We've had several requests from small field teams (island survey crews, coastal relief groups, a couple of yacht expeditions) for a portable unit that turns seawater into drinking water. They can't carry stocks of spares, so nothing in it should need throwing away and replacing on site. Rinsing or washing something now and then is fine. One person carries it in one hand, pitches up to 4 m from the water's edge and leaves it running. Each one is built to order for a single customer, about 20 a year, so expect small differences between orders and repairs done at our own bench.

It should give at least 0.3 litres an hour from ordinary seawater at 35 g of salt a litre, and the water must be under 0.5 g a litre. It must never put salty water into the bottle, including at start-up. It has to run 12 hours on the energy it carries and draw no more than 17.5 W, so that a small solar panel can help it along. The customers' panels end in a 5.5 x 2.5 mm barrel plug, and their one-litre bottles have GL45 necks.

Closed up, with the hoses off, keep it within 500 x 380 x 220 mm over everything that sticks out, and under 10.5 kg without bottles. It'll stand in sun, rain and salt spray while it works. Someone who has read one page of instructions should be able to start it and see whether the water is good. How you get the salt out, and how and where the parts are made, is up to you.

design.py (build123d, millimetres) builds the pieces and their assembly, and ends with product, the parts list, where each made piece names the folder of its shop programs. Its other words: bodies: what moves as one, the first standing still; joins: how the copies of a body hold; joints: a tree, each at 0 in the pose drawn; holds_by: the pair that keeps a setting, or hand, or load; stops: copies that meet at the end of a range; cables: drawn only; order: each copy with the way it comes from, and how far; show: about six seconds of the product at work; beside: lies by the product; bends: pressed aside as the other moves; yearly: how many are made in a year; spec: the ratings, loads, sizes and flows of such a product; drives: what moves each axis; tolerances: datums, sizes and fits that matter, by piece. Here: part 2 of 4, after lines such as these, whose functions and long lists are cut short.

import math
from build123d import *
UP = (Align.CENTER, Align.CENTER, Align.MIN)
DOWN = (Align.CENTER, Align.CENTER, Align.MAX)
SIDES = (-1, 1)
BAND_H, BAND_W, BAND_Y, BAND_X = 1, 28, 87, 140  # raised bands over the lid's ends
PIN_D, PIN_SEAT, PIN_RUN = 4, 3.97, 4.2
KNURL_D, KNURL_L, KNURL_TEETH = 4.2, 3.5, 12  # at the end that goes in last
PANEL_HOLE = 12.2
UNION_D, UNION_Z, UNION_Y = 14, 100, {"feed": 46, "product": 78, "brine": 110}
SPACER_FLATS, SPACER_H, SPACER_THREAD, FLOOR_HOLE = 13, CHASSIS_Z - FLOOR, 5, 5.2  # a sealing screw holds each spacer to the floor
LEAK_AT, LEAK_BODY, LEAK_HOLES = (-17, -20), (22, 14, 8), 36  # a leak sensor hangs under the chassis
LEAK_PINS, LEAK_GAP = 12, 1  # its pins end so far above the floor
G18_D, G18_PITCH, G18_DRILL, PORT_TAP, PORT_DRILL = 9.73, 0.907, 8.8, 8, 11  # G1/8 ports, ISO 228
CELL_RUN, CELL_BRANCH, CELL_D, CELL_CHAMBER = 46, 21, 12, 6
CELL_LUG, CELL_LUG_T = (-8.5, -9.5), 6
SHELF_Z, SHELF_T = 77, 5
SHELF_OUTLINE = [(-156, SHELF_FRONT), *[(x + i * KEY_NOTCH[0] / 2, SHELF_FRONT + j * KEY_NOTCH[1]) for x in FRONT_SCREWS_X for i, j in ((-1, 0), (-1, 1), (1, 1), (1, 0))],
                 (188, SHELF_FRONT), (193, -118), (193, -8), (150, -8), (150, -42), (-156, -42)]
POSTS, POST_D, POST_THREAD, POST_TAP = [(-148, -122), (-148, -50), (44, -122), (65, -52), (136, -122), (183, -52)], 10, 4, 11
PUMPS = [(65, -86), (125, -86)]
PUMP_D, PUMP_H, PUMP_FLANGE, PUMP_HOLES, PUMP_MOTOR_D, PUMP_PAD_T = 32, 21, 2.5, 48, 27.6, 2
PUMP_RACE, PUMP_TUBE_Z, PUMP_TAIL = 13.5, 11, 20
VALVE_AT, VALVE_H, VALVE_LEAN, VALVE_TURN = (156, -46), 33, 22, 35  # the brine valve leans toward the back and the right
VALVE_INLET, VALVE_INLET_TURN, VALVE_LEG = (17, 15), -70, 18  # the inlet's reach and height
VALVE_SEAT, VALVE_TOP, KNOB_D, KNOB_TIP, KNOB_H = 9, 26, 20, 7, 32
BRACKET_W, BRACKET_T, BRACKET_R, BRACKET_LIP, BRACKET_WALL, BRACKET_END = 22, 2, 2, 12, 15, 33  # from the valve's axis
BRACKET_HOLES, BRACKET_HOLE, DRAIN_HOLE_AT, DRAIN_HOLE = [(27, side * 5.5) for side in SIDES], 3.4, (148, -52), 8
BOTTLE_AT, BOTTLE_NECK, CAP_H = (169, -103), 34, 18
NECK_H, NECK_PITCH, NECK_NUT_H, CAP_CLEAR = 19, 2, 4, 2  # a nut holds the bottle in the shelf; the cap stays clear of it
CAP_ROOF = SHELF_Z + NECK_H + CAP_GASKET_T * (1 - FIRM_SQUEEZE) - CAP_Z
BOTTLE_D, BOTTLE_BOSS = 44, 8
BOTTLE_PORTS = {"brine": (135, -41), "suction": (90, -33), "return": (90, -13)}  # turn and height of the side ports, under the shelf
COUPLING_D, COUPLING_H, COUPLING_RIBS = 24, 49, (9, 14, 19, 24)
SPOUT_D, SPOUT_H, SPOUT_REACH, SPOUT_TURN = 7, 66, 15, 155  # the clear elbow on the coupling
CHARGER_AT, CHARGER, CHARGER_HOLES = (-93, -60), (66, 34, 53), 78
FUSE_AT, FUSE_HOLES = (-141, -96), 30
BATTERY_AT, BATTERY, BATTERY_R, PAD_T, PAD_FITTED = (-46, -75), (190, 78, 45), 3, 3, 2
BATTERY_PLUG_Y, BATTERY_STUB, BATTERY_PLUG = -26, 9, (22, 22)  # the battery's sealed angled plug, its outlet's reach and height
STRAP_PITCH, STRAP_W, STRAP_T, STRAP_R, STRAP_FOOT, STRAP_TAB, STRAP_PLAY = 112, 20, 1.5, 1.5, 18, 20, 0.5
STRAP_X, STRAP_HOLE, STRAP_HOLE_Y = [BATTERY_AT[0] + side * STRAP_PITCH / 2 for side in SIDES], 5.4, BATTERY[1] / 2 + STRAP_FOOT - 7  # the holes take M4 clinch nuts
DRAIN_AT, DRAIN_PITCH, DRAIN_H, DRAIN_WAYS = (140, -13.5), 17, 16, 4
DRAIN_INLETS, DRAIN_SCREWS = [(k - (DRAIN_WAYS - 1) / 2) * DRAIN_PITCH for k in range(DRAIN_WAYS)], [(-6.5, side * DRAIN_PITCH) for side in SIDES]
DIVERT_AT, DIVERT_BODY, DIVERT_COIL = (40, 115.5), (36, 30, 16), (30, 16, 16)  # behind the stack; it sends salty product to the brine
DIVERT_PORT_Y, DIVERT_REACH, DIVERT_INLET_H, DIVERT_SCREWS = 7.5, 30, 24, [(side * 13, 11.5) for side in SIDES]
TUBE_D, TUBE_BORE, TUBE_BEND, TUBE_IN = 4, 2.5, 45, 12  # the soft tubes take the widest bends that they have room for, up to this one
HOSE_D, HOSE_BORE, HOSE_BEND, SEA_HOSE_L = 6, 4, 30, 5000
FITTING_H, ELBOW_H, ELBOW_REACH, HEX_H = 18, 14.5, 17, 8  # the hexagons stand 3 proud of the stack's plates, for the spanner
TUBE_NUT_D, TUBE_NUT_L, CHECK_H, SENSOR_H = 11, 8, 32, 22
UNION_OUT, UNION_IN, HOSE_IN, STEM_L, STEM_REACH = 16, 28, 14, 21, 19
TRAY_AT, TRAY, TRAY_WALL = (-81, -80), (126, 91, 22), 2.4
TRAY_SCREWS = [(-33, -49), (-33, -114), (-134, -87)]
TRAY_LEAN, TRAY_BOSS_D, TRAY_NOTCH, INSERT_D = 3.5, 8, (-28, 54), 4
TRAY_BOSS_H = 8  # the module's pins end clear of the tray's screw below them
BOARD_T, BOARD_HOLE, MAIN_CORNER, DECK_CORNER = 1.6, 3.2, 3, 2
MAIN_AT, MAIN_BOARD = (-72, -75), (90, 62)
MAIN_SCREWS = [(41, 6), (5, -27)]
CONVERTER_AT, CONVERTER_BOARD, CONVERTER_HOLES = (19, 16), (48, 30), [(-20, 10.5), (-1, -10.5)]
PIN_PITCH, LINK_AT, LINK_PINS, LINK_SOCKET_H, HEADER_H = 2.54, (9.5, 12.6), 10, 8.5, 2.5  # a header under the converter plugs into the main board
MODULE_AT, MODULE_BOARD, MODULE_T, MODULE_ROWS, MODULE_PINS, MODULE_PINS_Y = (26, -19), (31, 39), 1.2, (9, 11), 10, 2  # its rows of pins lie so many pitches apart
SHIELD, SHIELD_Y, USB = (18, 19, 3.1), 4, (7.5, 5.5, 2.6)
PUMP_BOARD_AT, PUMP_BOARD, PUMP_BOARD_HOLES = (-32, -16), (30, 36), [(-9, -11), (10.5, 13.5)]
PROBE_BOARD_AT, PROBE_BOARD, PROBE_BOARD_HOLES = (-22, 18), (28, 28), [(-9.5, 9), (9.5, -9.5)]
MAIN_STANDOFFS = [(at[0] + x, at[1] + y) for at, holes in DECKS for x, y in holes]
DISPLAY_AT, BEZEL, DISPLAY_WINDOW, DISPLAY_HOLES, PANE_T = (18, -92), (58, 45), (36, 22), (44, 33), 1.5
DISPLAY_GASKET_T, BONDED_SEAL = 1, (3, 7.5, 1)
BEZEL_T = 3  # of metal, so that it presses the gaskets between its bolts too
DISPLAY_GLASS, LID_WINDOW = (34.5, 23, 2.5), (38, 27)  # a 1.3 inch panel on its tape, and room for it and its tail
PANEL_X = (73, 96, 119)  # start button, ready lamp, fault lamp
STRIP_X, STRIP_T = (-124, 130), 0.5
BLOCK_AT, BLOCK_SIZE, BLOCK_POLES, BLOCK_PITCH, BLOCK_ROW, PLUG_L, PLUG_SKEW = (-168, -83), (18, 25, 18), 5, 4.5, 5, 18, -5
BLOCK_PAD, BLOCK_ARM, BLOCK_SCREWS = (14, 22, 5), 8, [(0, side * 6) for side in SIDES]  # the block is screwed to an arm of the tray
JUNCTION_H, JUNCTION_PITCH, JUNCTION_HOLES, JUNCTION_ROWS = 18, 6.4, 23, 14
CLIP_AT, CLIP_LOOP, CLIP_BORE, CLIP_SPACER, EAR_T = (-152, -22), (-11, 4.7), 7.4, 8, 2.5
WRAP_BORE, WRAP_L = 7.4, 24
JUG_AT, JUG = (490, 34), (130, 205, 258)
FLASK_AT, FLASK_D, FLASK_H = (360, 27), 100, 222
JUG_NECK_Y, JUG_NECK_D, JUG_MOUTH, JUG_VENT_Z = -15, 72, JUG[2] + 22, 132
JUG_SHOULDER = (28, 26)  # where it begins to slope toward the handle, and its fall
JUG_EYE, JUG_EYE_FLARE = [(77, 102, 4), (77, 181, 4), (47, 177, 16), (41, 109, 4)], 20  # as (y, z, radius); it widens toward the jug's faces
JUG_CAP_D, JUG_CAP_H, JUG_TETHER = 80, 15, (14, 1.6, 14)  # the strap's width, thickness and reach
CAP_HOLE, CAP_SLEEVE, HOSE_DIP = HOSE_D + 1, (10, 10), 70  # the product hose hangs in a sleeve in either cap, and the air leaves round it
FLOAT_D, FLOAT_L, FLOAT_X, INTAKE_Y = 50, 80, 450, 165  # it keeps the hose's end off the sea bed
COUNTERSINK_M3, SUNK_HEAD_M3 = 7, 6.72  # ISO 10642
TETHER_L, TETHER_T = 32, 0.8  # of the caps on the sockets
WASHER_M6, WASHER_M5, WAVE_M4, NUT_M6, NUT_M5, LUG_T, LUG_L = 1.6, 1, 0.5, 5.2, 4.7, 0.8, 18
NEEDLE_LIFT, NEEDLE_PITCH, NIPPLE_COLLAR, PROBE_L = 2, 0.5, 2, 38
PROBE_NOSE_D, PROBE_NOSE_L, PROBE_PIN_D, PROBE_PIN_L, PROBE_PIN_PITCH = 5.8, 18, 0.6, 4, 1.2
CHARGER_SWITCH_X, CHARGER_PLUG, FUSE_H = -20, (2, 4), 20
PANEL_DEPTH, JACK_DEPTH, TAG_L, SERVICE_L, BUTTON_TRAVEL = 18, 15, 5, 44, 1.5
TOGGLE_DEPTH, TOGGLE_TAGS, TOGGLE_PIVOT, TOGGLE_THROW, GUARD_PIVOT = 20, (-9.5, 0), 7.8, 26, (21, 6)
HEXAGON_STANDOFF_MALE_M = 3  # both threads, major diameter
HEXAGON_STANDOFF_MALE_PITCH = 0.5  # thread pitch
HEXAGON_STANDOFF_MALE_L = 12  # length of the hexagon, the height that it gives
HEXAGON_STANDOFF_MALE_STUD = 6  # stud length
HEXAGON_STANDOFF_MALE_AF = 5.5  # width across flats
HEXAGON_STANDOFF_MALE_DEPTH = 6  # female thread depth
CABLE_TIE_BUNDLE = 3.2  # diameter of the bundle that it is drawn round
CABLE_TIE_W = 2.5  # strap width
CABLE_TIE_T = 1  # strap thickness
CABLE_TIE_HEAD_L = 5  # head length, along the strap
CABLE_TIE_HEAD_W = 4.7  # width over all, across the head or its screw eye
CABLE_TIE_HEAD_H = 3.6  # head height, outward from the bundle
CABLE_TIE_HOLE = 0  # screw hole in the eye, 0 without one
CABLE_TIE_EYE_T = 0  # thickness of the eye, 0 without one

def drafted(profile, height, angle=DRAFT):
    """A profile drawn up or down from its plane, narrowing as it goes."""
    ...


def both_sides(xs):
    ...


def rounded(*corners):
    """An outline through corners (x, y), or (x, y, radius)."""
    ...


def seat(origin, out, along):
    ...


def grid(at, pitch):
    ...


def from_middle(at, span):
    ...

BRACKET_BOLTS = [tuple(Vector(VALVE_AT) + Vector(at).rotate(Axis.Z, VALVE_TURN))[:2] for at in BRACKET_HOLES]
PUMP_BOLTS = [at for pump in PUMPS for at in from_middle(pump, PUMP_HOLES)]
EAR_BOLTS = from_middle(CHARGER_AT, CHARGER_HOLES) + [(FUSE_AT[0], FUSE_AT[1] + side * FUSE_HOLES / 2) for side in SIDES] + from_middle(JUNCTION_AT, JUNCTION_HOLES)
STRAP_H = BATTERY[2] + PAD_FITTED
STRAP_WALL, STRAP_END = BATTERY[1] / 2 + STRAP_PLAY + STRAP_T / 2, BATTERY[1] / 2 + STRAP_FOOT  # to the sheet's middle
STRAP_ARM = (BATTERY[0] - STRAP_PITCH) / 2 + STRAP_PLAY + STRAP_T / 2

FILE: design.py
def make_battery_strap():
    wall, end = STRAP_WALL, STRAP_END
    low, high = STRAP_T / 2, STRAP_H + STRAP_T / 2
    with BuildPart() as strap:
        with BuildSketch(Plane.YZ):
            with BuildLine():
                FilletPolyline((-end, low), (-wall, low), (-wall, high), (wall, high), (wall, low), (end, low), radius=STRAP_R + STRAP_T / 2)
            trace(line_width=STRAP_T)
        extrude(amount=STRAP_W / 2, both=True)
        with BuildSketch(Plane.XZ):  # a tab turned down over the battery's end
            with BuildLine():
                FilletPolyline((0, high), (-STRAP_ARM, high), (-STRAP_ARM, high - STRAP_TAB), radius=STRAP_R + STRAP_T / 2)
            trace(line_width=STRAP_T)
        extrude(amount=STRAP_W / 2, both=True)
        with Locations(*[(0, side * STRAP_HOLE_Y) for side in SIDES]):
            Cylinder(STRAP_HOLE / 2, 2 * STRAP_T, align=UP, mode=Mode.SUBTRACT)
    return strap.part


def make_battery_pad():
    with BuildPart() as pad:
        with BuildSketch():
            RectangleRounded(BATTERY[0], BATTERY[1] - 2 * BATTERY_R, 5)
        extrude(amount=PAD_T)
    return pad.part


def make_shelf():
    with BuildPart() as shelf:
        with BuildSketch() as plan:
            Polygon(*SHELF_OUTLINE, align=None)
            fillet(plan.vertices(), 4)
            for places, d in ((POSTS, 4.5), (PUMPS, PUMP_MOTOR_D + 1), (PUMP_BOLTS + EAR_BOLTS + BRACKET_BOLTS, 3.6), ([DRAIN_HOLE_AT], DRAIN_HOLE), ([BOTTLE_AT], BOTTLE_NECK + 0.6)):
                with Locations(*places):
                    Circle(d / 2, mode=Mode.SUBTRACT)
        extrude(amount=SHELF_T)
    return shelf.part


VALVE_ON_BRACKET = Location((0, 0, VALVE_H), (0, VALVE_LEAN, 0))


def bracket_line():
    """The middle of the sheet as (x, z): the lip that carries the valve, the wall and the foot."""
    lean = math.radians(VALVE_LEAN)
    lip = (VALVE_ON_BRACKET * Pos(-BRACKET_LIP, 0, -BRACKET_T / 2)).position
    return [(lip.X, lip.Z), (BRACKET_WALL, lip.Z - (BRACKET_WALL - lip.X) * math.tan(lean)), (BRACKET_WALL, BRACKET_T / 2), (BRACKET_END, BRACKET_T / 2)]


def make_valve_bracket():
    with BuildPart() as bracket:
        with BuildSketch(Plane.XZ):
            with BuildLine():
                FilletPolyline(*bracket_line(), radius=BRACKET_R + BRACKET_T / 2)
            trace(line_width=BRACKET_T)
        extrude(amount=BRACKET_W / 2, both=True)
        with Locations(VALVE_ON_BRACKET):
            Cylinder(PANEL_HOLE / 2, BRACKET_T, align=DOWN, mode=Mode.SUBTRACT)
        with Locations(*BRACKET_HOLES):
            Cylinder(BRACKET_HOLE / 2, BRACKET_T, align=UP, mode=Mode.SUBTRACT)
    return bracket.part


def pump_flange():
    with BuildSketch() as plan:
        SlotCenterToCenter(PUMP_HOLES, 9)
        RectangleRounded(PUMP_D + 1, PUMP_D + 1, 4)
        with Locations(*from_middle((0, 0), PUMP_HOLES)):
            Circle(1.7, mode=Mode.SUBTRACT)
    return plan.sketch


def make_pump_pad():
    with BuildPart() as pad:
        with BuildSketch():
            SlotCenterToCenter(PUMP_HOLES, 10)
            RectangleRounded(PUMP_D + 3, PUMP_D + 3, 5)
            Circle(PUMP_MOTOR_D / 2 + 0.2, mode=Mode.SUBTRACT)
            with Locations(*from_middle((0, 0), PUMP_HOLES)):
                Circle(1.7, mode=Mode.SUBTRACT)
        extrude(amount=PUMP_PAD_T)
    return pad.part


# In the lid

def in_tray(x, y):
    """From the lid's plan to the tray's, which lies face down."""
    return (x - TRAY_AT[0], TRAY_AT[1] - y)


MAIN_IN_TRAY = in_tray(*MAIN_AT)
TRAY_BOSSES = [(MAIN_IN_TRAY[0] + x, MAIN_IN_TRAY[1] + y) for x, y in MAIN_SCREWS + MAIN_STANDOFFS]
TRAY_LUG = (0, TRAY[1] / 2 + 1.6)  # for a cable tie
BLOCK_IN_TRAY = in_tray(*BLOCK_AT)


def make_tray():
    (length, width, height), (left, right), sill = TRAY, TRAY_NOTCH, TRAY_WALL + TRAY_BOSS_H - 1
    with BuildSketch(Plane.XY.offset(height)) as rim:
        RectangleRounded(length, width, 6)
    with BuildSketch(Plane.XY.offset(height)) as mouth:
        RectangleRounded(length - 2 * TRAY_WALL, width - 2 * TRAY_WALL, 6 - TRAY_WALL)
    with BuildPart() as hollow:
        add(drafted(mouth.sketch, TRAY_WALL - height, TRAY_LEAN))
        fillet(hollow.edges().group_by(Axis.Z)[0], TRAY_WALL / 2)
    with BuildPart() as tray:
        add(drafted(rim.sketch, -height, TRAY_LEAN))
        chamfer(tray.edges().group_by(Axis.Z)[0], 0.5)  # the edge on the printer's bed
        with BuildSketch(Plane.XY.offset(height - TRAY_WALL), mode=Mode.PRIVATE) as lug:
            with Locations(TRAY_LUG):
                Circle(3)
        extrude(lug.sketch, amount=TRAY_WALL)
        extrude(lug.sketch, amount=10, dir=(0, -1, -1.2))  # a slope under the lug needs no support
        with BuildSketch() as arm:
            with Locations(BLOCK_IN_TRAY):
                RectangleRounded(*BLOCK_PAD[:2], 3)
                Rectangle(TRAY_WALL + 1 - length / 2 - BLOCK_IN_TRAY[0], BLOCK_ARM, align=(Align.MIN, Align.CENTER))
            fillet(arm.vertices().filter_by_position(Axis.Y, BLOCK_IN_TRAY[1] - BLOCK_ARM / 2, BLOCK_IN_TRAY[1] + BLOCK_ARM / 2).group_by(Axis.X)[0], 2)
        extrude(amount=BLOCK_PAD[2])
        add(hollow.part, mode=Mode.SUBTRACT)
        with Locations(*[(x, y, TRAY_WALL) for x, y in TRAY_BOSSES]):
            Cylinder(TRAY_BOSS_D / 2, TRAY_BOSS_H, align=UP)
            Cone(TRAY_BOSS_D / 2 + 1, TRAY_BOSS_D / 2, 1, align=UP)
            Cylinder(INSERT_D / 2, TRAY_BOSS_H, align=UP, mode=Mode.SUBTRACT)
        with BuildSketch(Plane.XZ.offset(width / 2)) as notch:  # the harness leaves here
            Polygon((left, height), (left + 1.5, sill), (right - 1.5, sill), (right, height), align=None)
            fillet(notch.vertices().group_by(Axis.Y)[0], TRAY_WALL)
        extrude(amount=-2 * TRAY_WALL, mode=Mode.SUBTRACT)
        with Locations(*[in_tray(*at) for at in TRAY_SCREWS]):
            Cylinder(1.8, TRAY_WALL, align=UP, mode=Mode.SUBTRACT)
        with Locations(*[Location(Vector(BLOCK_IN_TRAY) + Vector(at), (180, 0, 0)) for at in BLOCK_SCREWS]):
            CounterSinkHole(1.7, COUNTERSINK_M3 / 2, BLOCK_PAD[2], 90)
        with Locations((*TRAY_LUG, height)):
            Cylinder(1.2, height / 2, align=DOWN, mode=Mode.SUBTRACT)
    return tray.part


def plaque(size, corner, thickness, holes=(), hole_d=3.4, window=None):
    with BuildPart() as plate:
        with BuildSketch():
            RectangleRounded(*size, corner)
            if holes:
                with Locations(*holes):
                    Circle(hole_d / 2, mode=Mode.SUBTRACT)
            if window:
                RectangleRounded(*window, 2, mode=Mode.SUBTRACT)
        extrude(amount=thickness)
    return plate.part


def make_controller_board():
    return plaque(MAIN_BOARD, MAIN_CORNER, BOARD_T, MAIN_SCREWS + MAIN_STANDOFFS, BOARD_HOLE)


def make_converter_board():
    return plaque(CONVERTER_BOARD, DECK_CORNER, BOARD_T, CONVERTER_HOLES, BOARD_HOLE)


def make_pump_board():
    return plaque(PUMP_BOARD, DECK_CORNER, BOARD_T, PUMP_BOARD_HOLES, BOARD_HOLE)


def make_probe_board():
    return plaque(PROBE_BOARD, DECK_CORNER, BOARD_T, PROBE_BOARD_HOLES, BOARD_HOLE)


def make_display_bezel():
    return plaque(BEZEL, 2, BEZEL_T, grid((0, 0), DISPLAY_HOLES), window=DISPLAY_WINDOW)


def make_display_pane():
    return plaque(BEZEL, 2, PANE_T, grid((0, 0), DISPLAY_HOLES))


def make_display_gasket():
    return plaque(BEZEL, 2, DISPLAY_GASKET_T, grid((0, 0), DISPLAY_HOLES), window=LID_WINDOW)


STRIPS = {"rear": STRIP_X, "front": (STRIP_X[0], DISPLAY_AT[0] - BEZEL[0] / 2 - 1), "button": (DISPLAY_AT[0] + BEZEL[0] / 2 + 1, STRIP_X[1])}


def strip(name, holes=()):
    x0, x1 = STRIPS[name]
    return plaque((x1 - x0, BAND_W), 1, STRIP_T, [(x - (x0 + x1) / 2, 0) for x in holes], PANEL_HOLE + 0.2)


def make_rear_strip():
    return strip("rear")


def make_front_strip():
    return strip("front")


def make_button_strip():
    return strip("button", PANEL_X)


# Bought parts

def turned(*profile):
    """A body of revolution about z, from points (r, z)."""
    with BuildPart() as part:
        with BuildSketch(Plane.XZ):
            Polygon(*profile, align=None)
        revolve(axis=Axis.Z)
    return part.part


def hexagon(flats, z, height):
    with BuildPart() as part:
        with BuildSketch(Plane.XY.offset(z)):
            RegularPolygon(flats / 2, 6, major_radius=False)
        extrude(amount=height)
    return part.part


def make_nut(d, flats, height, collar=0):
    with BuildPart() as nut:
        add(hexagon(flats, 0, height))
        if collar:
            Cylinder(flats / 2 - 0.2, height + collar, align=UP)
        Cylinder(d / 2, height + collar, align=UP, mode=Mode.SUBTRACT)
    return nut.part


def make_ring(bore, outside, height):
    return turned((bore / 2, 0), (outside / 2, 0), (outside / 2, height), (bore / 2, height))


def make_rod(d, length):
    return turned((0, 0), (d / 2, 0), (d / 2, 0.1 * d - length), (0.4 * d, -length), (0, -length))


def knurl(crest, root, teeth, z, length):
    with BuildPart() as band:
        with BuildSketch(Plane.XY.offset(z)):
            Polygon(*[Vector((root if k % 2 else crest) / 2, 0).rotate(Axis.Z, 180 * k / teeth) for k in range(2 * teeth)], align=None)
        extrude(amount=length)
    return band.part


def make_pin(length):
    with BuildPart() as pin:
        add(turned((0, 0), (0.4 * PIN_D, 0), (PIN_D / 2, 0.4), (PIN_D / 2, length - KNURL_L), (0, length - KNURL_L)))
        add(knurl(KNURL_D, 2 * PIN_D - KNURL_D, KNURL_TEETH, length - KNURL_L, KNURL_L))
    return pin.part


def make_screw(d, length, head, height, key=0, point=0):
    """A button head with a hexagon socket of that key, or else a pan head with a cross."""
    rim = height * (0.15 if key else 0.45)
    with BuildPart() as screw:
        with BuildSketch(Plane.XZ):
            with BuildLine():
                Polyline((0.27 * head, height), (0, height), (0, -length), (0.1 * d if point else 0.4 * d, -length), (d / 2, (point or 0.1 * d) - length), (d / 2, 0), (head / 2, 0), (head / 2, rim))
                RadiusArc((head / 2, rim), (0.27 * head, height), -0.45 * head)
            make_face()
        revolve(axis=Axis.Z)
        with BuildSketch(Plane.XY.offset(height)):
            if key:
                RegularPolygon(key / 2, 6, major_radius=False)
            else:
                Rectangle(0.48 * head, 0.12 * head)
                Rectangle(0.12 * head, 0.48 * head)
        extrude(amount=-0.55 * height, mode=Mode.SUBTRACT)
    return screw.part


def make_sunk_screw(d, length, head, key):
    """Its head's face lies at z = 0."""
    with BuildPart() as screw:
        add(turned((0, 0), (head / 2, 0), (d / 2, (d - head) / 2), (d / 2, 0.1 * d - length), (0.4 * d, -length), (0, -length)))
        add(hexagon(key, 0, -0.55 * key), mode=Mode.SUBTRACT)
    return screw.part


def make_wing_nut(d, span, height):
    boss_h = d
    with BuildPart() as nut:
        with BuildSketch(Plane.XZ) as wings:
            Polygon((0.55 * d, 0.5 * boss_h), (0.3 * span, 0.7 * boss_h), (span / 2, 0.65 * height), (span / 2, height), (0.32 * span, height), (0.55 * d, 0.9 * boss_h), align=None)
            fillet(wings.vertices().filter_by(lambda v: v.Y > boss_h), 0.07 * span)
            mirror(about=Plane.YZ)
        extrude(amount=0.2 * d, both=True)
        Cone(0.92 * d, 0.75 * d, boss_h, align=UP)
        Cylinder(d / 2, height, align=UP, mode=Mode.SUBTRACT)
    return nut.part


def make_oring():
    with BuildPart() as ring:
        Torus(3.75, 0.75)
    return ring.part


def make_ring_terminal():
    with BuildPart() as terminal:
        with BuildSketch():
            Circle(4.5)
            with Locations((4, 0)):
                Rectangle(8, 3)
            Circle(2.65, mode=Mode.SUBTRACT)
        extrude(amount=LUG_T)
        with BuildSketch(Plane.YZ.offset(7.5)):
            with Locations((0, 2)):
                Circle(2)
        extrude(amount=LUG_L - 7.5)
    return terminal.part


def make_hexagon_standoff_male_standoff():
    up, down = (Align.CENTER, Align.CENTER, Align.MIN), (Align.CENTER, Align.CENTER, Align.MAX)
    with BuildPart() as standoff:
        Cylinder(0.59 * HEXAGON_STANDOFF_MALE_AF, HEXAGON_STANDOFF_MALE_L, align=up)
        chamfer(standoff.edges().filter_by(GeomType.CIRCLE), 0.08 * HEXAGON_STANDOFF_MALE_AF)  # turned ends, which cut the hexagon's corners
        with BuildSketch():
            RegularPolygon(HEXAGON_STANDOFF_MALE_AF / 2, 6, major_radius=False, rotation=30)
        extrude(amount=HEXAGON_STANDOFF_MALE_L, mode=Mode.INTERSECT)
        with Locations((0, 0, HEXAGON_STANDOFF_MALE_L)):
            Cylinder(HEXAGON_STANDOFF_MALE_M / 2, HEXAGON_STANDOFF_MALE_DEPTH, align=down, mode=Mode.SUBTRACT)  # female thread, at its major diameter
        Cylinder(HEXAGON_STANDOFF_MALE_M / 2 - 0.65 * HEXAGON_STANDOFF_MALE_PITCH, 1.5 * HEXAGON_STANDOFF_MALE_PITCH, align=down)  # undercut
        with Locations((0, 0, -1.5 * HEXAGON_STANDOFF_MALE_PITCH)):
            Cylinder(HEXAGON_STANDOFF_MALE_M / 2, HEXAGON_STANDOFF_MALE_STUD - 1.5 * HEXAGON_STANDOFF_MALE_PITCH, align=down)  # stud
        chamfer(standoff.edges().group_by(Axis.Z)[0], 0.6 * HEXAGON_STANDOFF_MALE_PITCH)
    return standoff.part


def socket(d=TUBE_D, depth=TUBE_IN, outside=12):
    """A push-in socket with its release collar. Its mouth lies at z = 0, and the tube stops at depth."""
    grip, r = d / 2 - 0.02, outside / 2
    return turned((grip, 0), (r - 1.5, 0), (r - 1.5, -1.2), (r - 2.5, -1.2), (r - 2.5, -2.2), (r - 0.8, -2.2), (r, -3), (r, -depth - 1), (grip - 0.6, -depth - 1), (grip - 0.6, -depth), (grip, -depth))


def port_stud(height, flats=13, hex_h=HEX_H):
    """The G1/8 thread and hexagon of a fitting, and its neck."""
    with BuildPart() as stud:
        add(hexagon(flats, 0, hex_h))
        add(turned((0, -6), (G18_D / 2 - 0.5, -6), (G18_D / 2, -5.5), (G18_D / 2, 1), (4.2, 1), (4.2, height), (0, height)))
    return stud.part


def nutted(body, *mouths):
    """The body of a compression fitting, with a knurled nut and a seat for the tube at each mouth. Nut and ferrule are drawn as one with it"""
    r = TUBE_NUT_D / 2
    with BuildPart() as fitting:
        add(body)
        with Locations(*mouths):
            add(fluted(turned((0, 0), (r - 1.8, 0), (r, -1.5), (r, -TUBE_NUT_L), (0, -TUBE_NUT_L)), r + 0.25, 10, TUBE_NUT_L, -TUBE_NUT_L))
            Cylinder(TUBE_D / 2 - 0.02, TUBE_IN, align=DOWN, mode=Mode.SUBTRACT)
    return fitting.part


def make_fitting(height=FITTING_H):
    with BuildPart() as body:
        add(port_stud(height - TUBE_NUT_L))
        Cylinder(1.2, 4 * height, mode=Mode.SUBTRACT)
    return nutted(body.part, Pos(0, 0, height))


def make_check_valve():
    with BuildPart() as valve:  # its poppet is not drawn
        add(make_fitting(CHECK_H))
        add(turned((4, HEX_H), (6.5, HEX_H + 1), (6.5, CHECK_H - TUBE_IN - 1), (4, CHECK_H - TUBE_IN)))
    return valve.part


ELBOW_MOUTH = Location((ELBOW_REACH, 0, ELBOW_H), (0, 90, 0))


def make_elbow():
    with BuildPart() as body:
        add(port_stud(ELBOW_H + 4.5))
        fillet(body.edges().group_by(Axis.Z)[-1], 2)
        with Locations(ELBOW_MOUTH):
            Cylinder(3.5, ELBOW_REACH, align=DOWN)
            Cylinder(1.2, ELBOW_REACH, align=DOWN, mode=Mode.SUBTRACT)
        with Locations((0, 0, ELBOW_H + 1.6)):
            Cylinder(1.5, 2 * ELBOW_H, align=DOWN, mode=Mode.SUBTRACT)
    return nutted(body.part, ELBOW_MOUTH)


CELL_MOUTHS = {"inlet": Location((0, -CELL_RUN / 2), (90, 0, 0)), "outlet": Location((0, CELL_RUN / 2), (-90, 0, 0))}
CELL_PORT = Location((-CELL_BRANCH, 0), (0, -90, 0))


def make_flow_cell():
    """A branch tee: the water runs along y, past the pins of the probe in the branch."""
    with BuildPart() as body:
        Cylinder(4.2, CELL_RUN - 2 * TUBE_NUT_L, rotation=(90, 0, 0))
        Cylinder(CELL_D / 2 - 0.5, CELL_D + 6, rotation=(90, 0, 0))
        with Locations(CELL_PORT):
            Cylinder(CELL_D / 2 - 1, CELL_BRANCH, align=DOWN)
            add(hexagon(15, 0, -PORT_TAP - 1))
        with BuildSketch():
            SlotCenterPoint(Vector(CELL_LUG) / 2, CELL_LUG, CELL_LUG_T)
        extrude(amount=CELL_LUG_T / 2, both=True)
        with Locations(CELL_LUG):
            Cylinder(1.6, CELL_LUG_T, mode=Mode.SUBTRACT)
        with Locations(CELL_PORT):
            Cylinder(G18_D / 2, PORT_TAP - 1, align=DOWN, mode=Mode.SUBTRACT)
            Cylinder(CELL_CHAMBER / 2, CELL_BRANCH + 2, align=DOWN, mode=Mode.SUBTRACT)
        Cylinder(1.2, CELL_RUN, rotation=(90, 0, 0), mode=Mode.SUBTRACT)
    return nutted(body.part, *CELL_MOUTHS.values())


def make_vent_coupling():
    """Its air inlet lies under the collar, and is not drawn"""
    r = COUPLING_D / 2
    with BuildPart() as coupling:
        add(port_stud(COUPLING_H, 17, 6))
        add(turned((0, 6), (r - 3, 6), (r - 3, 29), (r, 31), (r, 34), (r - 1, 35), (r - 3.5, 35), (r - 3.5, 42), (r - 5.5, 44), (r - 5.5, COUPLING_H), (0, COUPLING_H)))
        with Locations(*[(0, 0, z) for z in COUPLING_RIBS]):
            add(turned((0, -1.5), (r - 3, -1.5), (r - 1.3, -0.6), (r - 1.3, 0.6), (r - 3, 1.5), (0, 1.5)))
        with Locations((0, 0, COUPLING_H)):
            Cylinder(SPOUT_D / 2, TUBE_IN, align=DOWN, mode=Mode.SUBTRACT)
            Cylinder(1.5, 2 * COUPLING_H, align=DOWN, mode=Mode.SUBTRACT)
    return coupling.part


SPOUT_MOUTH, SPOUT_IN = Location((SPOUT_REACH, 0, SPOUT_H), (0, 90, 0)), 9


def make_vent_elbow():
    with BuildPart() as elbow:
        with BuildLine() as path:
            FilletPolyline((0, 0, COUPLING_H - TUBE_IN), (0, 0, SPOUT_H), (SPOUT_REACH, 0, SPOUT_H), radius=SPOUT_D / 2 + 1)
        with BuildSketch(Plane.XY.offset(COUPLING_H - TUBE_IN)):
            Circle(SPOUT_D / 2)
            Circle(1.5, mode=Mode.SUBTRACT)
        sweep(path=path.line)
        with Locations(SPOUT_MOUTH):
            Cylinder(TUBE_D / 2 - 0.02, SPOUT_IN, align=DOWN, mode=Mode.SUBTRACT)
    return elbow.part


def make_pressure_sensor():
    with BuildPart() as sensor:
        add(port_stud(HEX_H + 1))
        add(turned((0, HEX_H), (6, HEX_H), (6, SENSOR_H - 5), (3.5, SENSOR_H - 3.5), (2.5, SENSOR_H), (0, SENSOR_H)))
        Cylinder(1.5, 16, mode=Mode.SUBTRACT)
    return sensor.part


def make_wall_union():
    with BuildPart() as union:
        add(hexagon(17, 0, 3))
        Cylinder(UNION_D / 2, UNION_IN - HOSE_IN, align=DOWN)
        add(Pos(0, 0, UNION_OUT) * socket(HOSE_D, HOSE_IN, UNION_D))
        add(Location((0, 0, -UNION_IN), (180, 0, 0)) * socket(HOSE_D, HOSE_IN, UNION_D - 0.4))
        Cylinder(HOSE_BORE / 2, 4 * UNION_IN, mode=Mode.SUBTRACT)
        with Locations((0, 0, UNION_OUT - HOSE_IN)):
            Cylinder(HOSE_D / 2 - 0.02, HOSE_IN, align=UP, mode=Mode.SUBTRACT)
    return union.part


def make_stem_elbow():
    """The stem points along z, and the tube enters from -y."""
    with BuildPart() as elbow:
        add(turned((0, -8), (5.3, -8), (6.8, -6.5), (6.8, 10), (5.3, 12), (HOSE_D / 2, 13), (HOSE_D / 2, STEM_L + HOSE_IN), (0, STEM_L + HOSE_IN)))
        with Locations(Rot(90, 0, 0)):
            add(Pos(0, 0, STEM_REACH) * socket())
            Cylinder(5, STEM_REACH - TUBE_IN - 0.5, align=UP)
            Cylinder(1.2, STEM_REACH, align=UP, mode=Mode.SUBTRACT)
        with Locations((0, 0, -1.6)):
            Cylinder(1.6, 3 * STEM_L, align=UP, mode=Mode.SUBTRACT)
    return elbow.part


VALVE_MOUTHS = {"inlet": Location((-VALVE_INLET[0], 0, VALVE_INLET[1]), (0, -90, 0)), "outlet": Location((0, 0, -VALVE_LEG), (180, 0, 0))}
NEEDLE_THREAD, KNOB_Z = VALVE_INLET[1] + 5, VALVE_TOP + NEEDLE_LIFT + 0.5


def make_valve_body():
    """It seats on its bracket at z = 0."""
    with BuildPart() as body:
        add(turned((0, TUBE_NUT_L - VALVE_LEG), (4.2, TUBE_NUT_L - VALVE_LEG), (4.2, -8), (6, -8), (6, 0), (5, 0), (5, 9), (7, 10), (7, VALVE_TOP), (0, VALVE_TOP)))
        add(hexagon(15, 0, 6))
        add(hexagon(17, VALVE_TOP - 5, 5))
        with Locations(VALVE_MOUTHS["inlet"]):
            Cylinder(3.5, VALVE_INLET[0], align=DOWN)
            Cylinder(1.2, VALVE_INLET[0], align=DOWN, mode=Mode.SUBTRACT)
        add(turned((0, -VALVE_LEG), (1, -VALVE_LEG), (1, VALVE_SEAT), (3, VALVE_SEAT), (3, VALVE_TOP), (0, VALVE_TOP)), mode=Mode.SUBTRACT)  # the seat, and the needle's bore
    return nutted(body.part, *VALVE_MOUTHS.values())


def make_valve_needle():
    """It meters by a V-notch, whose one opening passes what the intake's screen lets through."""
    with BuildPart() as needle:
        add(turned((0, VALVE_SEAT - 2), (0.97, VALVE_SEAT - 2), (0.97, NEEDLE_THREAD), (3, NEEDLE_THREAD), (3, KNOB_Z + 8), (0, KNOB_Z + 8)))
        with Locations(Location((2, 0, VALVE_SEAT + NEEDLE_LIFT), (0, 14, 45))):
            Box(1.4, 1.4, 6, align=DOWN, mode=Mode.SUBTRACT)
    return needle.part


def make_valve_knob():
    """It tapers in three ringed steps to a round tip."""
    r, tip, step = KNOB_D / 2, KNOB_TIP / 2, KNOB_H / 5
    rings = [corner for k in range(3) for corner in ((r - k, k * step), (r - k, (k + 0.6) * step), (r - k - 1.8, (k + 0.75) * step), (r - k - 1.8, (k + 1) * step))]
    with BuildPart() as knob:
        add(turned((3, 0), *rings, (tip, KNOB_H), (0, KNOB_H), (0, 8), (3, 8)))
        fillet(knob.edges().group_by(Axis.Z)[-1], tip - 1)
    return knob.part


DRAIN_MOUTHS = [seat((12, y, DRAIN_H / 2), (1, 0, 0), (0, 1, 0)) for y in DRAIN_INLETS] + [seat((-2, DRAIN_WAYS * DRAIN_PITCH / 2 + 9, DRAIN_H / 2), (0, 1, 0), (1, 0, 0))]


def make_drain_manifold():
    length, middle = DRAIN_WAYS * DRAIN_PITCH + 12, DRAIN_H / 2
    with BuildPart() as drain:
        with Locations((-0.5, 0)):
            Box(19, length, DRAIN_H, align=UP)
        for mouth in DRAIN_MOUTHS:
            with Locations(mouth):
                Cylinder(4.5, 4, align=DOWN)
                Cylinder(TUBE_D / 2 - 0.02, TUBE_IN, align=DOWN, mode=Mode.SUBTRACT)
                Cylinder(1.3, TUBE_IN + 3, align=DOWN, mode=Mode.SUBTRACT)
        with Locations(Location((-2, 0, middle), (90, 0, 0))):
            Cylinder(1.3, length - 12, mode=Mode.SUBTRACT)
        with Locations(*DRAIN_SCREWS):
            Cylinder(1.7, DRAIN_H, align=UP, mode=Mode.SUBTRACT)
    return drain.part

DIVERT_MOUTHS = {"inlet": Pos(0, DIVERT_PORT_Y, DIVERT_INLET_H),
                 **{name: Location((DIVERT_REACH, side * DIVERT_PORT_Y, DIVERT_BODY[2] / 2), (0, 90, 0)) for name, side in zip(("outlet", "reject"), SIDES)}}


def make_divert_valve():
    """Its rocker shuts the outlet without current, and the reject with it. The rocker is not drawn"""
    height, bore = DIVERT_BODY[2], 2.4
    with BuildPart() as valve:
        Box(*DIVERT_BODY, align=UP)
        with Locations((-(DIVERT_BODY[0] + DIVERT_COIL[0]) / 2, 0)):
            Box(*DIVERT_COIL, align=UP)
        fillet(valve.edges().filter_by(Axis.Z), 1.2)
        for mouth in DIVERT_MOUTHS.values():
            with Locations(mouth):
                add(socket())
                Cylinder(TUBE_D / 2 - 0.02, TUBE_IN, align=DOWN, mode=Mode.SUBTRACT)
                Cylinder(bore / 2, math.hypot(mouth.position.X, mouth.position.Z - height / 2), align=DOWN, mode=Mode.SUBTRACT)
        with Locations((0, 0, height / 2)):
            Box(2 * bore, 2 * (DIVERT_PORT_Y + bore), 1.5 * bore, mode=Mode.SUBTRACT)  # the rocker's chamber
        with Locations(*DIVERT_SCREWS):
            Cylinder(1.7, height, align=UP, mode=Mode.SUBTRACT)
    return valve.part


def make_pump_motor():
    with BuildPart() as motor:
        add(turned((0, -38), (4, -38), (4, -36), (12.2, -36), (12.2, -12), (PUMP_MOTOR_D / 2, -12), (PUMP_MOTOR_D / 2, 0), (0, 0)))
        extrude(pump_flange(), amount=PUMP_FLANGE)
        with Locations((0, 0, -8)):
            Cylinder(1.55, 12, align=UP, mode=Mode.SUBTRACT)
        with Locations((-8, 0, -36), (8, 0, -36)):
            Box(0.6, 2.5, 4, align=DOWN)  # solder tags
    return motor.part


def make_pump_head():
    r, tail = PUMP_D / 2, PUMP_RACE - TUBE_D / 2
    with BuildPart() as head:
        add(turned((0, PUMP_FLANGE), (r, PUMP_FLANGE), (r, PUMP_H - 3), (r - 1, PUMP_H - 2), (r - 2.5, PUMP_H - 2), (r - 3, PUMP_H), (0, PUMP_H)))
        with Locations((0, r / 2 - 0.5, PUMP_FLANGE)):
            Box(PUMP_D - 1, r, PUMP_H - 7, align=UP)
        with Locations((0, 0.2 - r, PUMP_FLANGE)):
            Box(10, 2, 9, align=UP)  # clip
        with Locations((0, 0, PUMP_FLANGE)):
            Cylinder(PUMP_RACE, PUMP_H - 7.5, align=UP, mode=Mode.SUBTRACT)
            Cylinder(1.55, PUMP_H, align=UP, mode=Mode.SUBTRACT)
        with Locations(*[Location((side * tail, 0, PUMP_TUBE_Z), (-90, 0, 0)) for side in SIDES]):
            Cylinder(TUBE_D / 2 - 0.03, PUMP_D, align=UP, mode=Mode.SUBTRACT)
    return head.part


def make_pump_rotor():
    roller, squeezed = 9, 2
    with BuildPart() as rotor:
        with Locations((0, 0, -7.8)):
            Cylinder(1.5, PUMP_H + 6.5, align=UP)
        with Locations((0, 0, PUMP_FLANGE + 0.3), (0, 0, PUMP_H - 7)):
            Cylinder(11, 1.6, align=UP)
        with Locations((0, 0, PUMP_FLANGE + 1)):
            with PolarLocations(PUMP_RACE - squeezed - roller / 2, 3, -90):
                Cylinder(roller / 2 - 0.1, PUMP_H - 10, align=UP)
    return rotor.part


def hose(points, bend, d=TUBE_D, bore=TUBE_BORE):
    """A tube along these corners, drawn from its first end; bend is one radius, or one for each corner."""
    with BuildPart() as tube:
        with BuildLine() as path:
            FilletPolyline(*[Vector(p) - Vector(points[0]) for p in points], radius=bend)
        with BuildSketch(Plane(origin=(0, 0, 0), z_dir=Vector(points[1]) - Vector(points[0]))):
            Circle(d / 2)
            Circle(bore / 2, mode=Mode.SUBTRACT)
        sweep(path=path.line)
    return tube.part


def make_pump_tube():
    r = PUMP_RACE - TUBE_D / 2
    with BuildPart() as tube:
        with BuildLine() as path:
            Line((-r, PUMP_TAIL), (-r, 0))
            ThreePointArc((-r, 0), (0, -r), (r, 0))
            Line((r, 0), (r, PUMP_TAIL))
        with BuildSketch(Plane(origin=(-r, PUMP_TAIL, 0), z_dir=(0, -1, 0))):
            Circle(TUBE_D / 2 - 0.01)
            Circle(1, mode=Mode.SUBTRACT)
        sweep(path=path.line)
    return tube.part


def make_pump_nipple():
    return turned((0.7, -5), (1.02, -5), (1.02, 0), (2.6, 0), (2.6, NIPPLE_COLLAR), (1.27, NIPPLE_COLLAR), (1.27, 8), (0.7, 8))


BOTTLE_MOUTHS = {name: Rot(0, 0, turn) * Location((BOTTLE_D / 2 + BOTTLE_BOSS, 0, z), (0, 90, 0)) for name, (turn, z) in BOTTLE_PORTS.items()}


def make_rinse_bottle():
    """Its shoulder lies at z = 0."""
    neck, r = BOTTLE_NECK / 2, BOTTLE_D / 2
    with BuildPart() as bottle:
        add(turned((0, -50), (r - 2, -50), (r, -48), (r, -1), (r - 1, 0), (neck, 0), (neck, NECK_H), (neck - 2.5, NECK_H), (neck - 2.5, -2), (r - 2, -2.5), (r - 2, -47.5), (0, -47.5)))
        with Locations(*BOTTLE_MOUTHS.values()):
            Cylinder(7, BOTTLE_BOSS + 1.5, align=DOWN)
            Cylinder(G18_D / 2, 7, align=DOWN, mode=Mode.SUBTRACT)
            Cylinder(2, BOTTLE_BOSS + 4, align=DOWN, mode=Mode.SUBTRACT)
    return bottle.part


def fluted(part, radius, count, height, z=0):
    """With a grip for the fingers round its rim."""
    with BuildPart() as grip:
        add(part)
        with Locations((0, 0, z)):
            with PolarLocations(radius + 0.4, count):
                Cylinder(1.1, height, align=UP, mode=Mode.SUBTRACT)
    return grip.part


def make_bottle_nut():
    return fluted(make_ring(BOTTLE_NECK, 41, NECK_NUT_H), 20.5, 12, NECK_NUT_H)


def make_rinse_cap():
    with BuildPart() as cap:
        add(fluted(turned((BOTTLE_NECK / 2, 0), (21, 0), (21, CAP_H - 2), (19.5, CAP_H), (G18_D / 2, CAP_H), (G18_D / 2, CAP_ROOF), (BOTTLE_NECK / 2, CAP_ROOF)), 21, 18, CAP_H))
    return cap.part


def make_probe():
    """Its nose fills the tee's branch, and has the thermistor behind its face."""
    with BuildPart() as probe:
        add(turned((0, -6), (G18_D / 2, -6), (G18_D / 2, 0), (6.5, 0), (6.5, 24), (5, 27), (3, PROBE_L), (0, PROBE_L)))
        Cylinder(PROBE_NOSE_D / 2, PROBE_NOSE_L, align=DOWN)
        with Locations(*[(side * PROBE_PIN_PITCH / 2, 0, -PROBE_NOSE_L) for side in SIDES]):
            Cylinder(PROBE_PIN_D / 2, PROBE_PIN_L, align=DOWN)  # at any turn of the thread its pins lie in the run, below trapped air
    return probe.part


BATTERY_SOCKET = seat((-BATTERY[0] / 2, BATTERY_PLUG_Y, BATTERY[2] / 2), (-1, 0, 0), (0, 1, 0))
BATTERY_OUTLET = Location((0, -BATTERY_PLUG[1], BATTERY_PLUG[0]), (90, 0, 0))


def make_battery_plug():
    with BuildPart() as plug:
        add(turned((6, 2), (7.5, 2), (7.5, 13), (6, 13), (6, BATTERY_PLUG[0] + 6), (0, BATTERY_PLUG[0] + 6), (0, BATTERY_STUB), (6, BATTERY_STUB)))
        with Locations(BATTERY_OUTLET):
            Cone(5, 4, BATTERY_PLUG[1], align=DOWN)
    return plug.part


def make_battery():
    with BuildPart() as pack:
        Box(*BATTERY, align=UP)
        fillet(pack.edges(), BATTERY_R)
        with Locations(BATTERY_SOCKET):
            Cylinder(6, BATTERY_STUB, align=UP)  # M12 x 1
    return pack.part


def make_clinch_nut():
    """M4; its shank is pressed into the sheet below z = 0."""
    return turned((2, -0.9), (STRAP_HOLE / 2, -0.9), (STRAP_HOLE / 2, 0), (3.95, 0), (3.95, 2), (2, 2))


def eared(size, holes, corner, turn=0):
    """A box on a flange with a screw hole at each end."""
    with BuildPart() as unit:
        with BuildSketch():
            RectangleRounded(*size[:2], corner)
        extrude(amount=size[2])
        chamfer(unit.edges().group_by(Axis.Z)[-1], corner / 3)
        with BuildSketch():
            with Locations(Rot(0, 0, turn)):
                SlotCenterToCenter(holes, 8)
                with Locations(*from_middle((0, 0), holes)):
                    Circle(1.7, mode=Mode.SUBTRACT)
        extrude(amount=EAR_T)
    return unit.part


def make_leak_sensor():
    """It hangs from its flange, pins down."""
    with BuildPart() as sensor:
        add(eared(LEAK_BODY, LEAK_HOLES, 3))
        with Locations(*from_middle((0, 0), LEAK_PINS)):
            Cylinder(1, SPACER_H - LEAK_GAP, align=UP)
    return sensor.part


def make_charger():
    with BuildPart() as charger:
        add(eared(CHARGER, CHARGER_HOLES, 5))
        with Locations((0, 0, CHARGER[2])):
            with Locations((20, -5), (20, 5)):
                Box(13, 5.5, 7, align=DOWN, mode=Mode.SUBTRACT)  # USB sockets
            with Locations((CHARGER_SWITCH_X, 0)):
                Box(15, 11, 3, align=DOWN, mode=Mode.SUBTRACT)
            with Locations(CHARGER_PLUG):
                Cylinder(4.5, 5, align=UP)  # the solar lead's plug
        with Locations(Location((0, -CHARGER[1] / 2, 24), (90, 0, 0))):
            Cylinder(4, 1.6)  # charge lamp
    return charger.part


def make_charger_switch():
    with BuildPart() as rocker:
        with BuildSketch(Plane.XZ):
            Polygon((-7, 0), (7, 0), (7, 3.5), (0, 3.8), (-7, 5.5), align=None)
        extrude(amount=5, both=True)
    return rocker.part


def make_fuse_holder():
    return eared((12, 21, FUSE_H), FUSE_HOLES, 2, 90)


def make_junction_block():
    with BuildPart() as block:
        add(eared((22, 2 * JUNCTION_PITCH + 2, JUNCTION_H), JUNCTION_HOLES, 1.5, 90))
        with Locations((0, 0, JUNCTION_H)):
            with GridLocations(0, JUNCTION_PITCH, 1, 2):
                Box(7, 4, 2, align=UP)  # levers
            with GridLocations(JUNCTION_ROWS, JUNCTION_PITCH, 2, 2):
                Cylinder(1.7, 1, align=DOWN, mode=Mode.SUBTRACT)
    return block.part


def make_terminal_block():
    """A lever and a wire entry for each pole; the harness plugs into its end toward -y."""
    with BuildPart() as block:
        Box(*BLOCK_SIZE, align=UP)
        fillet(block.edges().filter_by(Axis.Z), 1.5)
        chamfer(block.edges().group_by(Axis.Z)[-1], 0.6)
        with Locations((0, 0, BLOCK_SIZE[2])):
            with GridLocations(0, BLOCK_PITCH, 1, BLOCK_POLES):
                with Locations((-3, 0)):
                    Box(9, BLOCK_PITCH - 1, 1.2, align=UP)
                with Locations((BLOCK_ROW, 0)):
                    Cylinder(1.5, 3, align=DOWN, mode=Mode.SUBTRACT)
        with Locations(*BLOCK_SCREWS):
            Cylinder(1.5, 7, align=UP, mode=Mode.SUBTRACT)
    return block.part


PLUG_OUTLET = Location((PLUG_SKEW, -BLOCK_SIZE[1] / 2 - PLUG_L, BLOCK_SIZE[2] / 2), (90, 0, 0))


def make_harness_plug():
    """Its hood; the contacts inside the block are not drawn"""
    width, length, height = BLOCK_SIZE
    with BuildPart() as plug:
        with BuildSketch(Plane.XZ.offset(length / 2)):
            with Locations((0, height / 2)):
                RectangleRounded(width - 1, height - 2, 2.5)
        with BuildSketch(Plane(PLUG_OUTLET)):
            RectangleRounded(width - 6, height - 7, 3.5)
        loft()
    return plug.part


def make_processor_module():
    """It stands on its two double rows of pins, whose tails are not drawn"""
    with BuildPart() as module:
        add(Pos(0, 0, HEADER_H) * plaque(MODULE_BOARD, 2, MODULE_T))
        with Locations((0, MODULE_PINS_Y)):
            with GridLocations(sum(MODULE_ROWS) * PIN_PITCH / 2, 0, 2, 1):
                Box(2 * PIN_PITCH, MODULE_PINS * PIN_PITCH, HEADER_H, align=UP)
        with Locations((0, 0, HEADER_H + MODULE_T)):
            with Locations((-5.5, -9.5)):
                Box(4, 4, 0.9, align=UP)  # serial converter
            with Locations((4.5, -9.5)):
                Box(3, 2.8, 1.1, align=UP)  # regulator
            with Locations((-10, -16)):
                Box(4.5, 3, 2, align=UP)  # reset button
    return module.part


def module_pins(row):
    """The places of one of the module's four rows of pins, counted from the left, each from the aerial's end."""
    x = sorted(both_sides(MODULE_ROWS))[row] * PIN_PITCH / 2
    return [(x, MODULE_PINS_Y + ((MODULE_PINS - 1) / 2 - k) * PIN_PITCH) for k in range(MODULE_PINS)]


def make_module_pin_row():
    with BuildPart() as row:  # the solder joints of a row are drawn as one strip
        Box(1.2, MODULE_PINS * PIN_PITCH - 1, 0.2, align=UP)
        with GridLocations(0, PIN_PITCH, 1, MODULE_PINS):
            Cone(0.9, 0.3, 1.4, align=UP)
    return row.part


def make_module_shield():
    with BuildPart() as shield:
        Box(*SHIELD, align=UP)
        fillet(shield.edges().filter_by(Axis.Z), 0.8)
        chamfer(shield.edges().group_by(Axis.Z)[-1], 0.3)
    return shield.part


def make_usb_socket():
    with BuildPart() as shell:
        Box(*USB, align=UP)
        fillet(shell.edges().filter_by(Axis.Y), 0.6)
        with Locations((0, -1, USB[2] / 2)):
            Box(USB[0] - 0.8, USB[1], USB[2] - 0.8, mode=Mode.SUBTRACT)
    return shell.part


def make_link_socket():
    with BuildPart() as strip:  # its tails are not drawn
        Box(LINK_PINS * PIN_PITCH, PIN_PITCH, LINK_SOCKET_H, align=UP)
        with Locations((0, 0, LINK_SOCKET_H)):
            with GridLocations(PIN_PITCH, 0, LINK_PINS, 1):
                Box(0.9, 0.9, 6.5, align=DOWN, mode=Mode.SUBTRACT)
    return strip.part


def make_link_header():
    with BuildPart() as strip:  # it hangs under its board; its tails are not drawn
        Box(LINK_PINS * PIN_PITCH, PIN_PITCH, HEADER_H, align=DOWN)
        with GridLocations(PIN_PITCH, 0, LINK_PINS, 1):
            Box(0.64, 0.64, HEADER_H + 6, align=DOWN)
    return strip.part


def make_cable_clip():
    with BuildPart() as clip:
        with BuildSketch(Plane.XZ):
            with Locations(CLIP_LOOP):
                Circle(CLIP_LOOP[1] + 0.2)
            with Locations((-3, EAR_T / 2)):
                Rectangle(15, EAR_T)
            with Locations(CLIP_LOOP):
                Circle(CLIP_BORE / 2, mode=Mode.SUBTRACT)
        extrude(amount=5, both=True)
        Cylinder(1.7, EAR_T, align=UP, mode=Mode.SUBTRACT)
    return clip.part


def make_cable_tie_tie():
    r = CABLE_TIE_BUNDLE / 2
    with BuildPart() as tie:
        with Locations((-r - CABLE_TIE_T / 2, 0, -r - CABLE_TIE_HEAD_H / 2)):
            Box(CABLE_TIE_HEAD_L, CABLE_TIE_HEAD_W, CABLE_TIE_HEAD_H)
            fillet(tie.edges().filter_by(Axis.Z), CABLE_TIE_HEAD_L / 5)
            fillet(tie.faces().sort_by(Axis.Z)[0].edges(), CABLE_TIE_T / 3)
            Box(CABLE_TIE_T * 2, CABLE_TIE_W + 0.6, CABLE_TIE_HEAD_H, mode=Mode.SUBTRACT)  # the slot for the tail
            Box(CABLE_TIE_T, CABLE_TIE_W, CABLE_TIE_HEAD_H)  # the tail, cut flush
        with BuildSketch(Plane.XZ):  # the strap leaves the head sideways and comes back down into it
            Circle(r + CABLE_TIE_T)
            with Locations((-(r + CABLE_TIE_T) / 2, -(r + CABLE_TIE_T) / 2)):
                Rectangle(r + CABLE_TIE_T, r + CABLE_TIE_T)
            Circle(r, mode=Mode.SUBTRACT)
            with Locations((-r / 2, -r / 2)):
                Rectangle(r, r, mode=Mode.SUBTRACT)
        extrude(amount=CABLE_TIE_W / 2, both=True)
        if CABLE_TIE_HOLE:  # the screw eye below the head, its back flush with the head's side, so that the tail runs along the wall
            with BuildSketch(Plane((-r - CABLE_TIE_T / 2 - CABLE_TIE_HEAD_L / 2, 0, -r - CABLE_TIE_HEAD_H - CABLE_TIE_HOLE), (0, 1, 0), (1, 0, 0))):
                Circle(CABLE_TIE_HOLE)
                with Locations((0, CABLE_TIE_HOLE / 2 + 0.5)):
                    Rectangle(1.4 * CABLE_TIE_HOLE, CABLE_TIE_HOLE + 1)
                Circle(CABLE_TIE_HOLE / 2, mode=Mode.SUBTRACT)
            extrude(amount=CABLE_TIE_EYE_T)
    return tie.part


def make_harness_wrap():
    with BuildPart() as wrap:  # its turns are drawn as rings
        add(Pos(0, 0, -WRAP_L / 2) * make_ring(WRAP_BORE, WRAP_BORE + 1.6, WRAP_L))
        with Locations(*[(0, 0, k * WRAP_L / 4 - 0.4) for k in (-1, 0, 1)]):
            add(make_ring(WRAP_BORE + 0.8, WRAP_BORE + 2, 0.8), mode=Mode.SUBTRACT)
    return wrap.part


def make_display():
    """Its face looks along z from the board's top, z = 0."""
    with BuildPart() as display:
        add(Pos(0, 0, -BOARD_T) * plaque((52, 41), 2, BOARD_T, grid((0, 0), DISPLAY_HOLES), BOARD_HOLE))
        with Locations((0, 0, -BOARD_T)):
            with Locations((20, 0)):
                Box(5, 10, 6, align=DOWN)  # keyed socket
            with GridLocations(7, 9, 4, 2):
                Box(3, 2, 1, align=DOWN)
    return display.part


def make_display_glass():
    return plaque(DISPLAY_GLASS[:2], 0.5, DISPLAY_GLASS[2])


def panel_body(head, head_h, thread_l, depth, well=0):
    """A part for a hole of 12, with two solder tags behind."""
    with BuildPart() as body:
        add(turned((0, head_h), (head / 2 - 0.7, head_h), (head / 2, head_h - 0.7), (head / 2, 0), (6, 0), (6, -thread_l), (5, -thread_l), (5, -depth), (0, -depth)))
        with Locations((-2.5, 0, -depth), (2.5, 0, -depth)):
            Box(0.5, 2.2, TAG_L, align=DOWN)
        if well:
            with Locations((0, 0, head_h)):
                Cylinder(well[0] / 2, well[1], align=DOWN, mode=Mode.SUBTRACT)
    return body.part


def make_start_button():
    return turned((0, -1), (4.5, -1), (4.5, 1.5), (4.2, 1.8), (0, 1.8))


def make_lens():
    return turned((0, 0), (4, 0), (4, 2.2), (3, 3.2), (0, 3.5))


def make_service_port():
    return turned((0, 6), (7, 6), (7, 2), (9, 2), (9, 0), (6, 0), (6, -12), (5.5, -12), (5.5, -22), (4.5, -23), (5, -28), (4, -29), (4.4, -34), (3.4, -35), (3, -SERVICE_L), (0, -SERVICE_L))


def make_service_cap():
    with BuildPart() as cap:
        add(turned((7, 2), (9.5, 2), (9.5, 10), (8, 12), (0, 12), (0, 7), (7, 7)))
        with BuildSketch(Plane.XZ):  # its tether loops back to the port's flange
            with BuildLine():
                FilletPolyline((-8, 10.5), (-TETHER_L, 10.5), (-TETHER_L, 1), (-9, 1), radius=4)
            trace(line_width=TETHER_T)
        extrude(amount=1.5, both=True)
    return cap.part


def make_socket_cap():
    """It hangs on a strap, whose eye seals the socket's head."""
    with BuildPart() as cap:
        with BuildSketch():
            Circle(7.5)
            Rectangle(4, TETHER_L, align=(Align.CENTER, Align.MIN))
            Circle(6, mode=Mode.SUBTRACT)
        extrude(amount=TETHER_T)
        with Locations((0, TETHER_L)):
            add(turned((0, 0), (7, 0), (7, 2), (3.2, 2), (3.2, 6), (0, 6)))
    return cap.part


def make_vent():
    with BuildPart() as vent:
        add(turned((0, 8), (12, 8), (14, 6.5), (14, 0), (6, 0), (6, -9), (3, -9), (3, 5), (0, 5)))
        with PolarLocations(14.6, 12):
            Cylinder(1.6, 8, align=UP, mode=Mode.SUBTRACT)
        with Locations((0, 0, 8)):
            with PolarLocations(7.5, 6):
                Cylinder(1.5, 1.5, align=DOWN, mode=Mode.SUBTRACT)
    return vent.part


def make_toggle_body():
    """Its case seats behind the wall at z = 0."""
    with BuildPart() as toggle:
        Box(29, 17.5, TOGGLE_DEPTH, align=DOWN)
        chamfer(toggle.edges().group_by(Axis.Z)[0], 1)
        Cylinder(6, 12, align=UP)
        with Locations((0, 0, 3)):
            Cylinder(4.37, 12, align=UP, mode=Mode.SUBTRACT)
        with Locations(*[(x, 0, -TOGGLE_DEPTH) for x in TOGGLE_TAGS]):
            Box(0.8, 6.3, 8, align=DOWN)
    return toggle.part


def make_toggle_lever():
    with BuildPart() as lever:
        Sphere(4.32)
        add(turned((0, 0), (2, 0), (3, 12.5), (2, 14.8), (0, 15.5)))
    return lever.part


def make_guard_plate():
    with BuildPart() as plate:
        with BuildSketch():
            with Locations((7, 0)):
                Rectangle(36, 16)
            Circle(6.1, mode=Mode.SUBTRACT)
        extrude(amount=1)
        with Locations(*[(GUARD_PIVOT[0], side * 7.5, 0) for side in SIDES]):
            Box(5, 1, GUARD_PIVOT[1] + 1.5, align=UP)
        with Locations(Location((GUARD_PIVOT[0], 0, GUARD_PIVOT[1]), (90, 0, 0))):
            Cylinder(1, 20)
    return plate.part


def make_guard():
    with BuildPart() as guard:
        with BuildSketch(Plane.XZ):
            Polygon((-16, 1.2), (GUARD_PIVOT[0], 1.2), (25, 9), (4, 22), (-14, 22), (-27, 16), (-26, 14), (-16, 14), align=None)
            with Locations(GUARD_PIVOT):
                Circle(4.7)
        extrude(amount=10, both=True)
        with BuildSketch(Plane.XZ):
            Polygon((-14.5, 0), (30, 0), (30, 8), (23.9, 8), (3.6, 20.5), (-14.5, 20.5), align=None)
        extrude(amount=8.4, both=True, mode=Mode.SUBTRACT)
        with Locations(Location((GUARD_PIVOT[0], 0, GUARD_PIVOT[1]), (90, 0, 0))):
            Cylinder(1.05, 22, mode=Mode.SUBTRACT)
    return guard.part


def jug_eye(x, grown):
    """A section of the handle's eye."""
    with BuildSketch(Plane.YZ.offset(x)) as section:
        add(rounded(*JUG_EYE))
        if grown:
            offset(amount=grown)
    return section.sketch


def jug_body(inset):
    depth, width, height = JUG
    side, top = width / 2 - inset, height - inset
    with BuildPart() as body:
        with BuildSketch(Plane.YZ):
            Polygon((-side, inset), (side, inset), (side, top - JUG_SHOULDER[1]), (JUG_SHOULDER[0], top), (-side, top), align=None)
        extrude(amount=depth / 2 - inset, both=True)
        fillet(body.edges(), 26 - inset)
        with Locations((0, JUG_NECK_Y, height - 10)):
            Cylinder(JUG_NECK_D / 2 - 3.5 * inset, JUG_MOUTH - height + 10 + inset, align=UP)
        loft([jug_eye(k * (depth / 2 + 1), abs(k) * JUG_EYE_FLARE + 1.3 * inset) for k in (-1, 0, 1)], mode=Mode.SUBTRACT)
    return body.part


def make_jug():
    with BuildPart() as jug:
        add(jug_body(0))
        add(jug_body(1.2), mode=Mode.SUBTRACT)
        with Locations(Location((0, 0.6 - JUG[1] / 2, JUG_VENT_Z), (90, 0, 0))):
            add(turned((0, 0), (5, 0), (5, 5), (8, 5), (8, 11), (0, 12)))  # a stopper at its side
    return jug.part


def make_flask():
    r, neck, shoulder = FLASK_D / 2, 22.5, FLASK_H - 80  # GL45 neck
    with BuildPart() as flask:
        with BuildSketch(Plane.XZ):
            with BuildLine():
                Polyline((r, shoulder), (r, 5), (r - 5, 0), (0, 0), (0, 2), (r - 6, 2), (r - 2, 6), (r - 2, shoulder))
                RadiusArc((r - 2, shoulder), (neck - 2, FLASK_H - 36), -50)
                Polyline((neck - 2, FLASK_H - 36), (neck - 2, FLASK_H), (neck, FLASK_H), (neck, FLASK_H - 34.8))
                RadiusArc((neck, FLASK_H - 34.8), (r, shoulder), 52)
            make_face()
        revolve(axis=Axis.Z)
    return flask.part


def make_screw_cap(neck, outside, height):
    """It seats on the neck at z = 0."""
    sleeve, depth = CAP_SLEEVE
    cap = turned((CAP_HOLE / 2, -depth), (sleeve / 2, -depth), (sleeve / 2, 0), (neck / 2, 0), (neck / 2, 3 - height),
                 (outside / 2, 3 - height), (outside / 2, 1), (outside / 2 - 2, 3), (CAP_HOLE / 2, 3))
    return fluted(cap, outside / 2, 24, height - 3, 6 - height)


def make_jug_cap():
    """A smooth cap that seats on the neck at z = 0; a strap loops from its rim to a ring round the neck."""
    (sleeve, depth), (width, thickness, reach) = CAP_SLEEVE, JUG_TETHER
    r, neck, ring_z = JUG_CAP_D / 2, JUG_NECK_D / 2, -JUG_CAP_H - 3
    with BuildPart() as cap:
        add(turned((CAP_HOLE / 2, -depth), (sleeve / 2, -depth), (sleeve / 2, 0), (neck, 0), (neck, 3 - JUG_CAP_H), (r, 3 - JUG_CAP_H), (r, 3), (CAP_HOLE / 2, 3)))
        fillet(cap.edges().group_by(Axis.Z)[-1].sort_by(SortBy.RADIUS)[-1], 3)
        with BuildSketch(Plane.YZ):
            with BuildLine():
                FilletPolyline((r - 2, -2), (r + reach, -2), (r + reach, ring_z), (neck + 1.5, ring_z), radius=JUG_CAP_H / 2)
            trace(line_width=thickness)
        extrude(amount=width / 2, both=True)
        with Locations((0, 0, ring_z - thickness / 2)):
            add(make_ring(JUG_NECK_D + 1, JUG_CAP_D, thickness))
    return cap.part


def make_float():
    with BuildPart() as buoy:
        with BuildSketch(Plane.XZ):
            Ellipse(FLOAT_D / 2, FLOAT_L / 2)
            with Locations((HOSE_D / 2 - 0.02, 0)):
                Rectangle(FLOAT_D, FLOAT_L + 2, align=(Align.MIN, Align.CENTER), mode=Mode.INTERSECT)
        revolve(axis=Axis.Z)
    return buoy.part
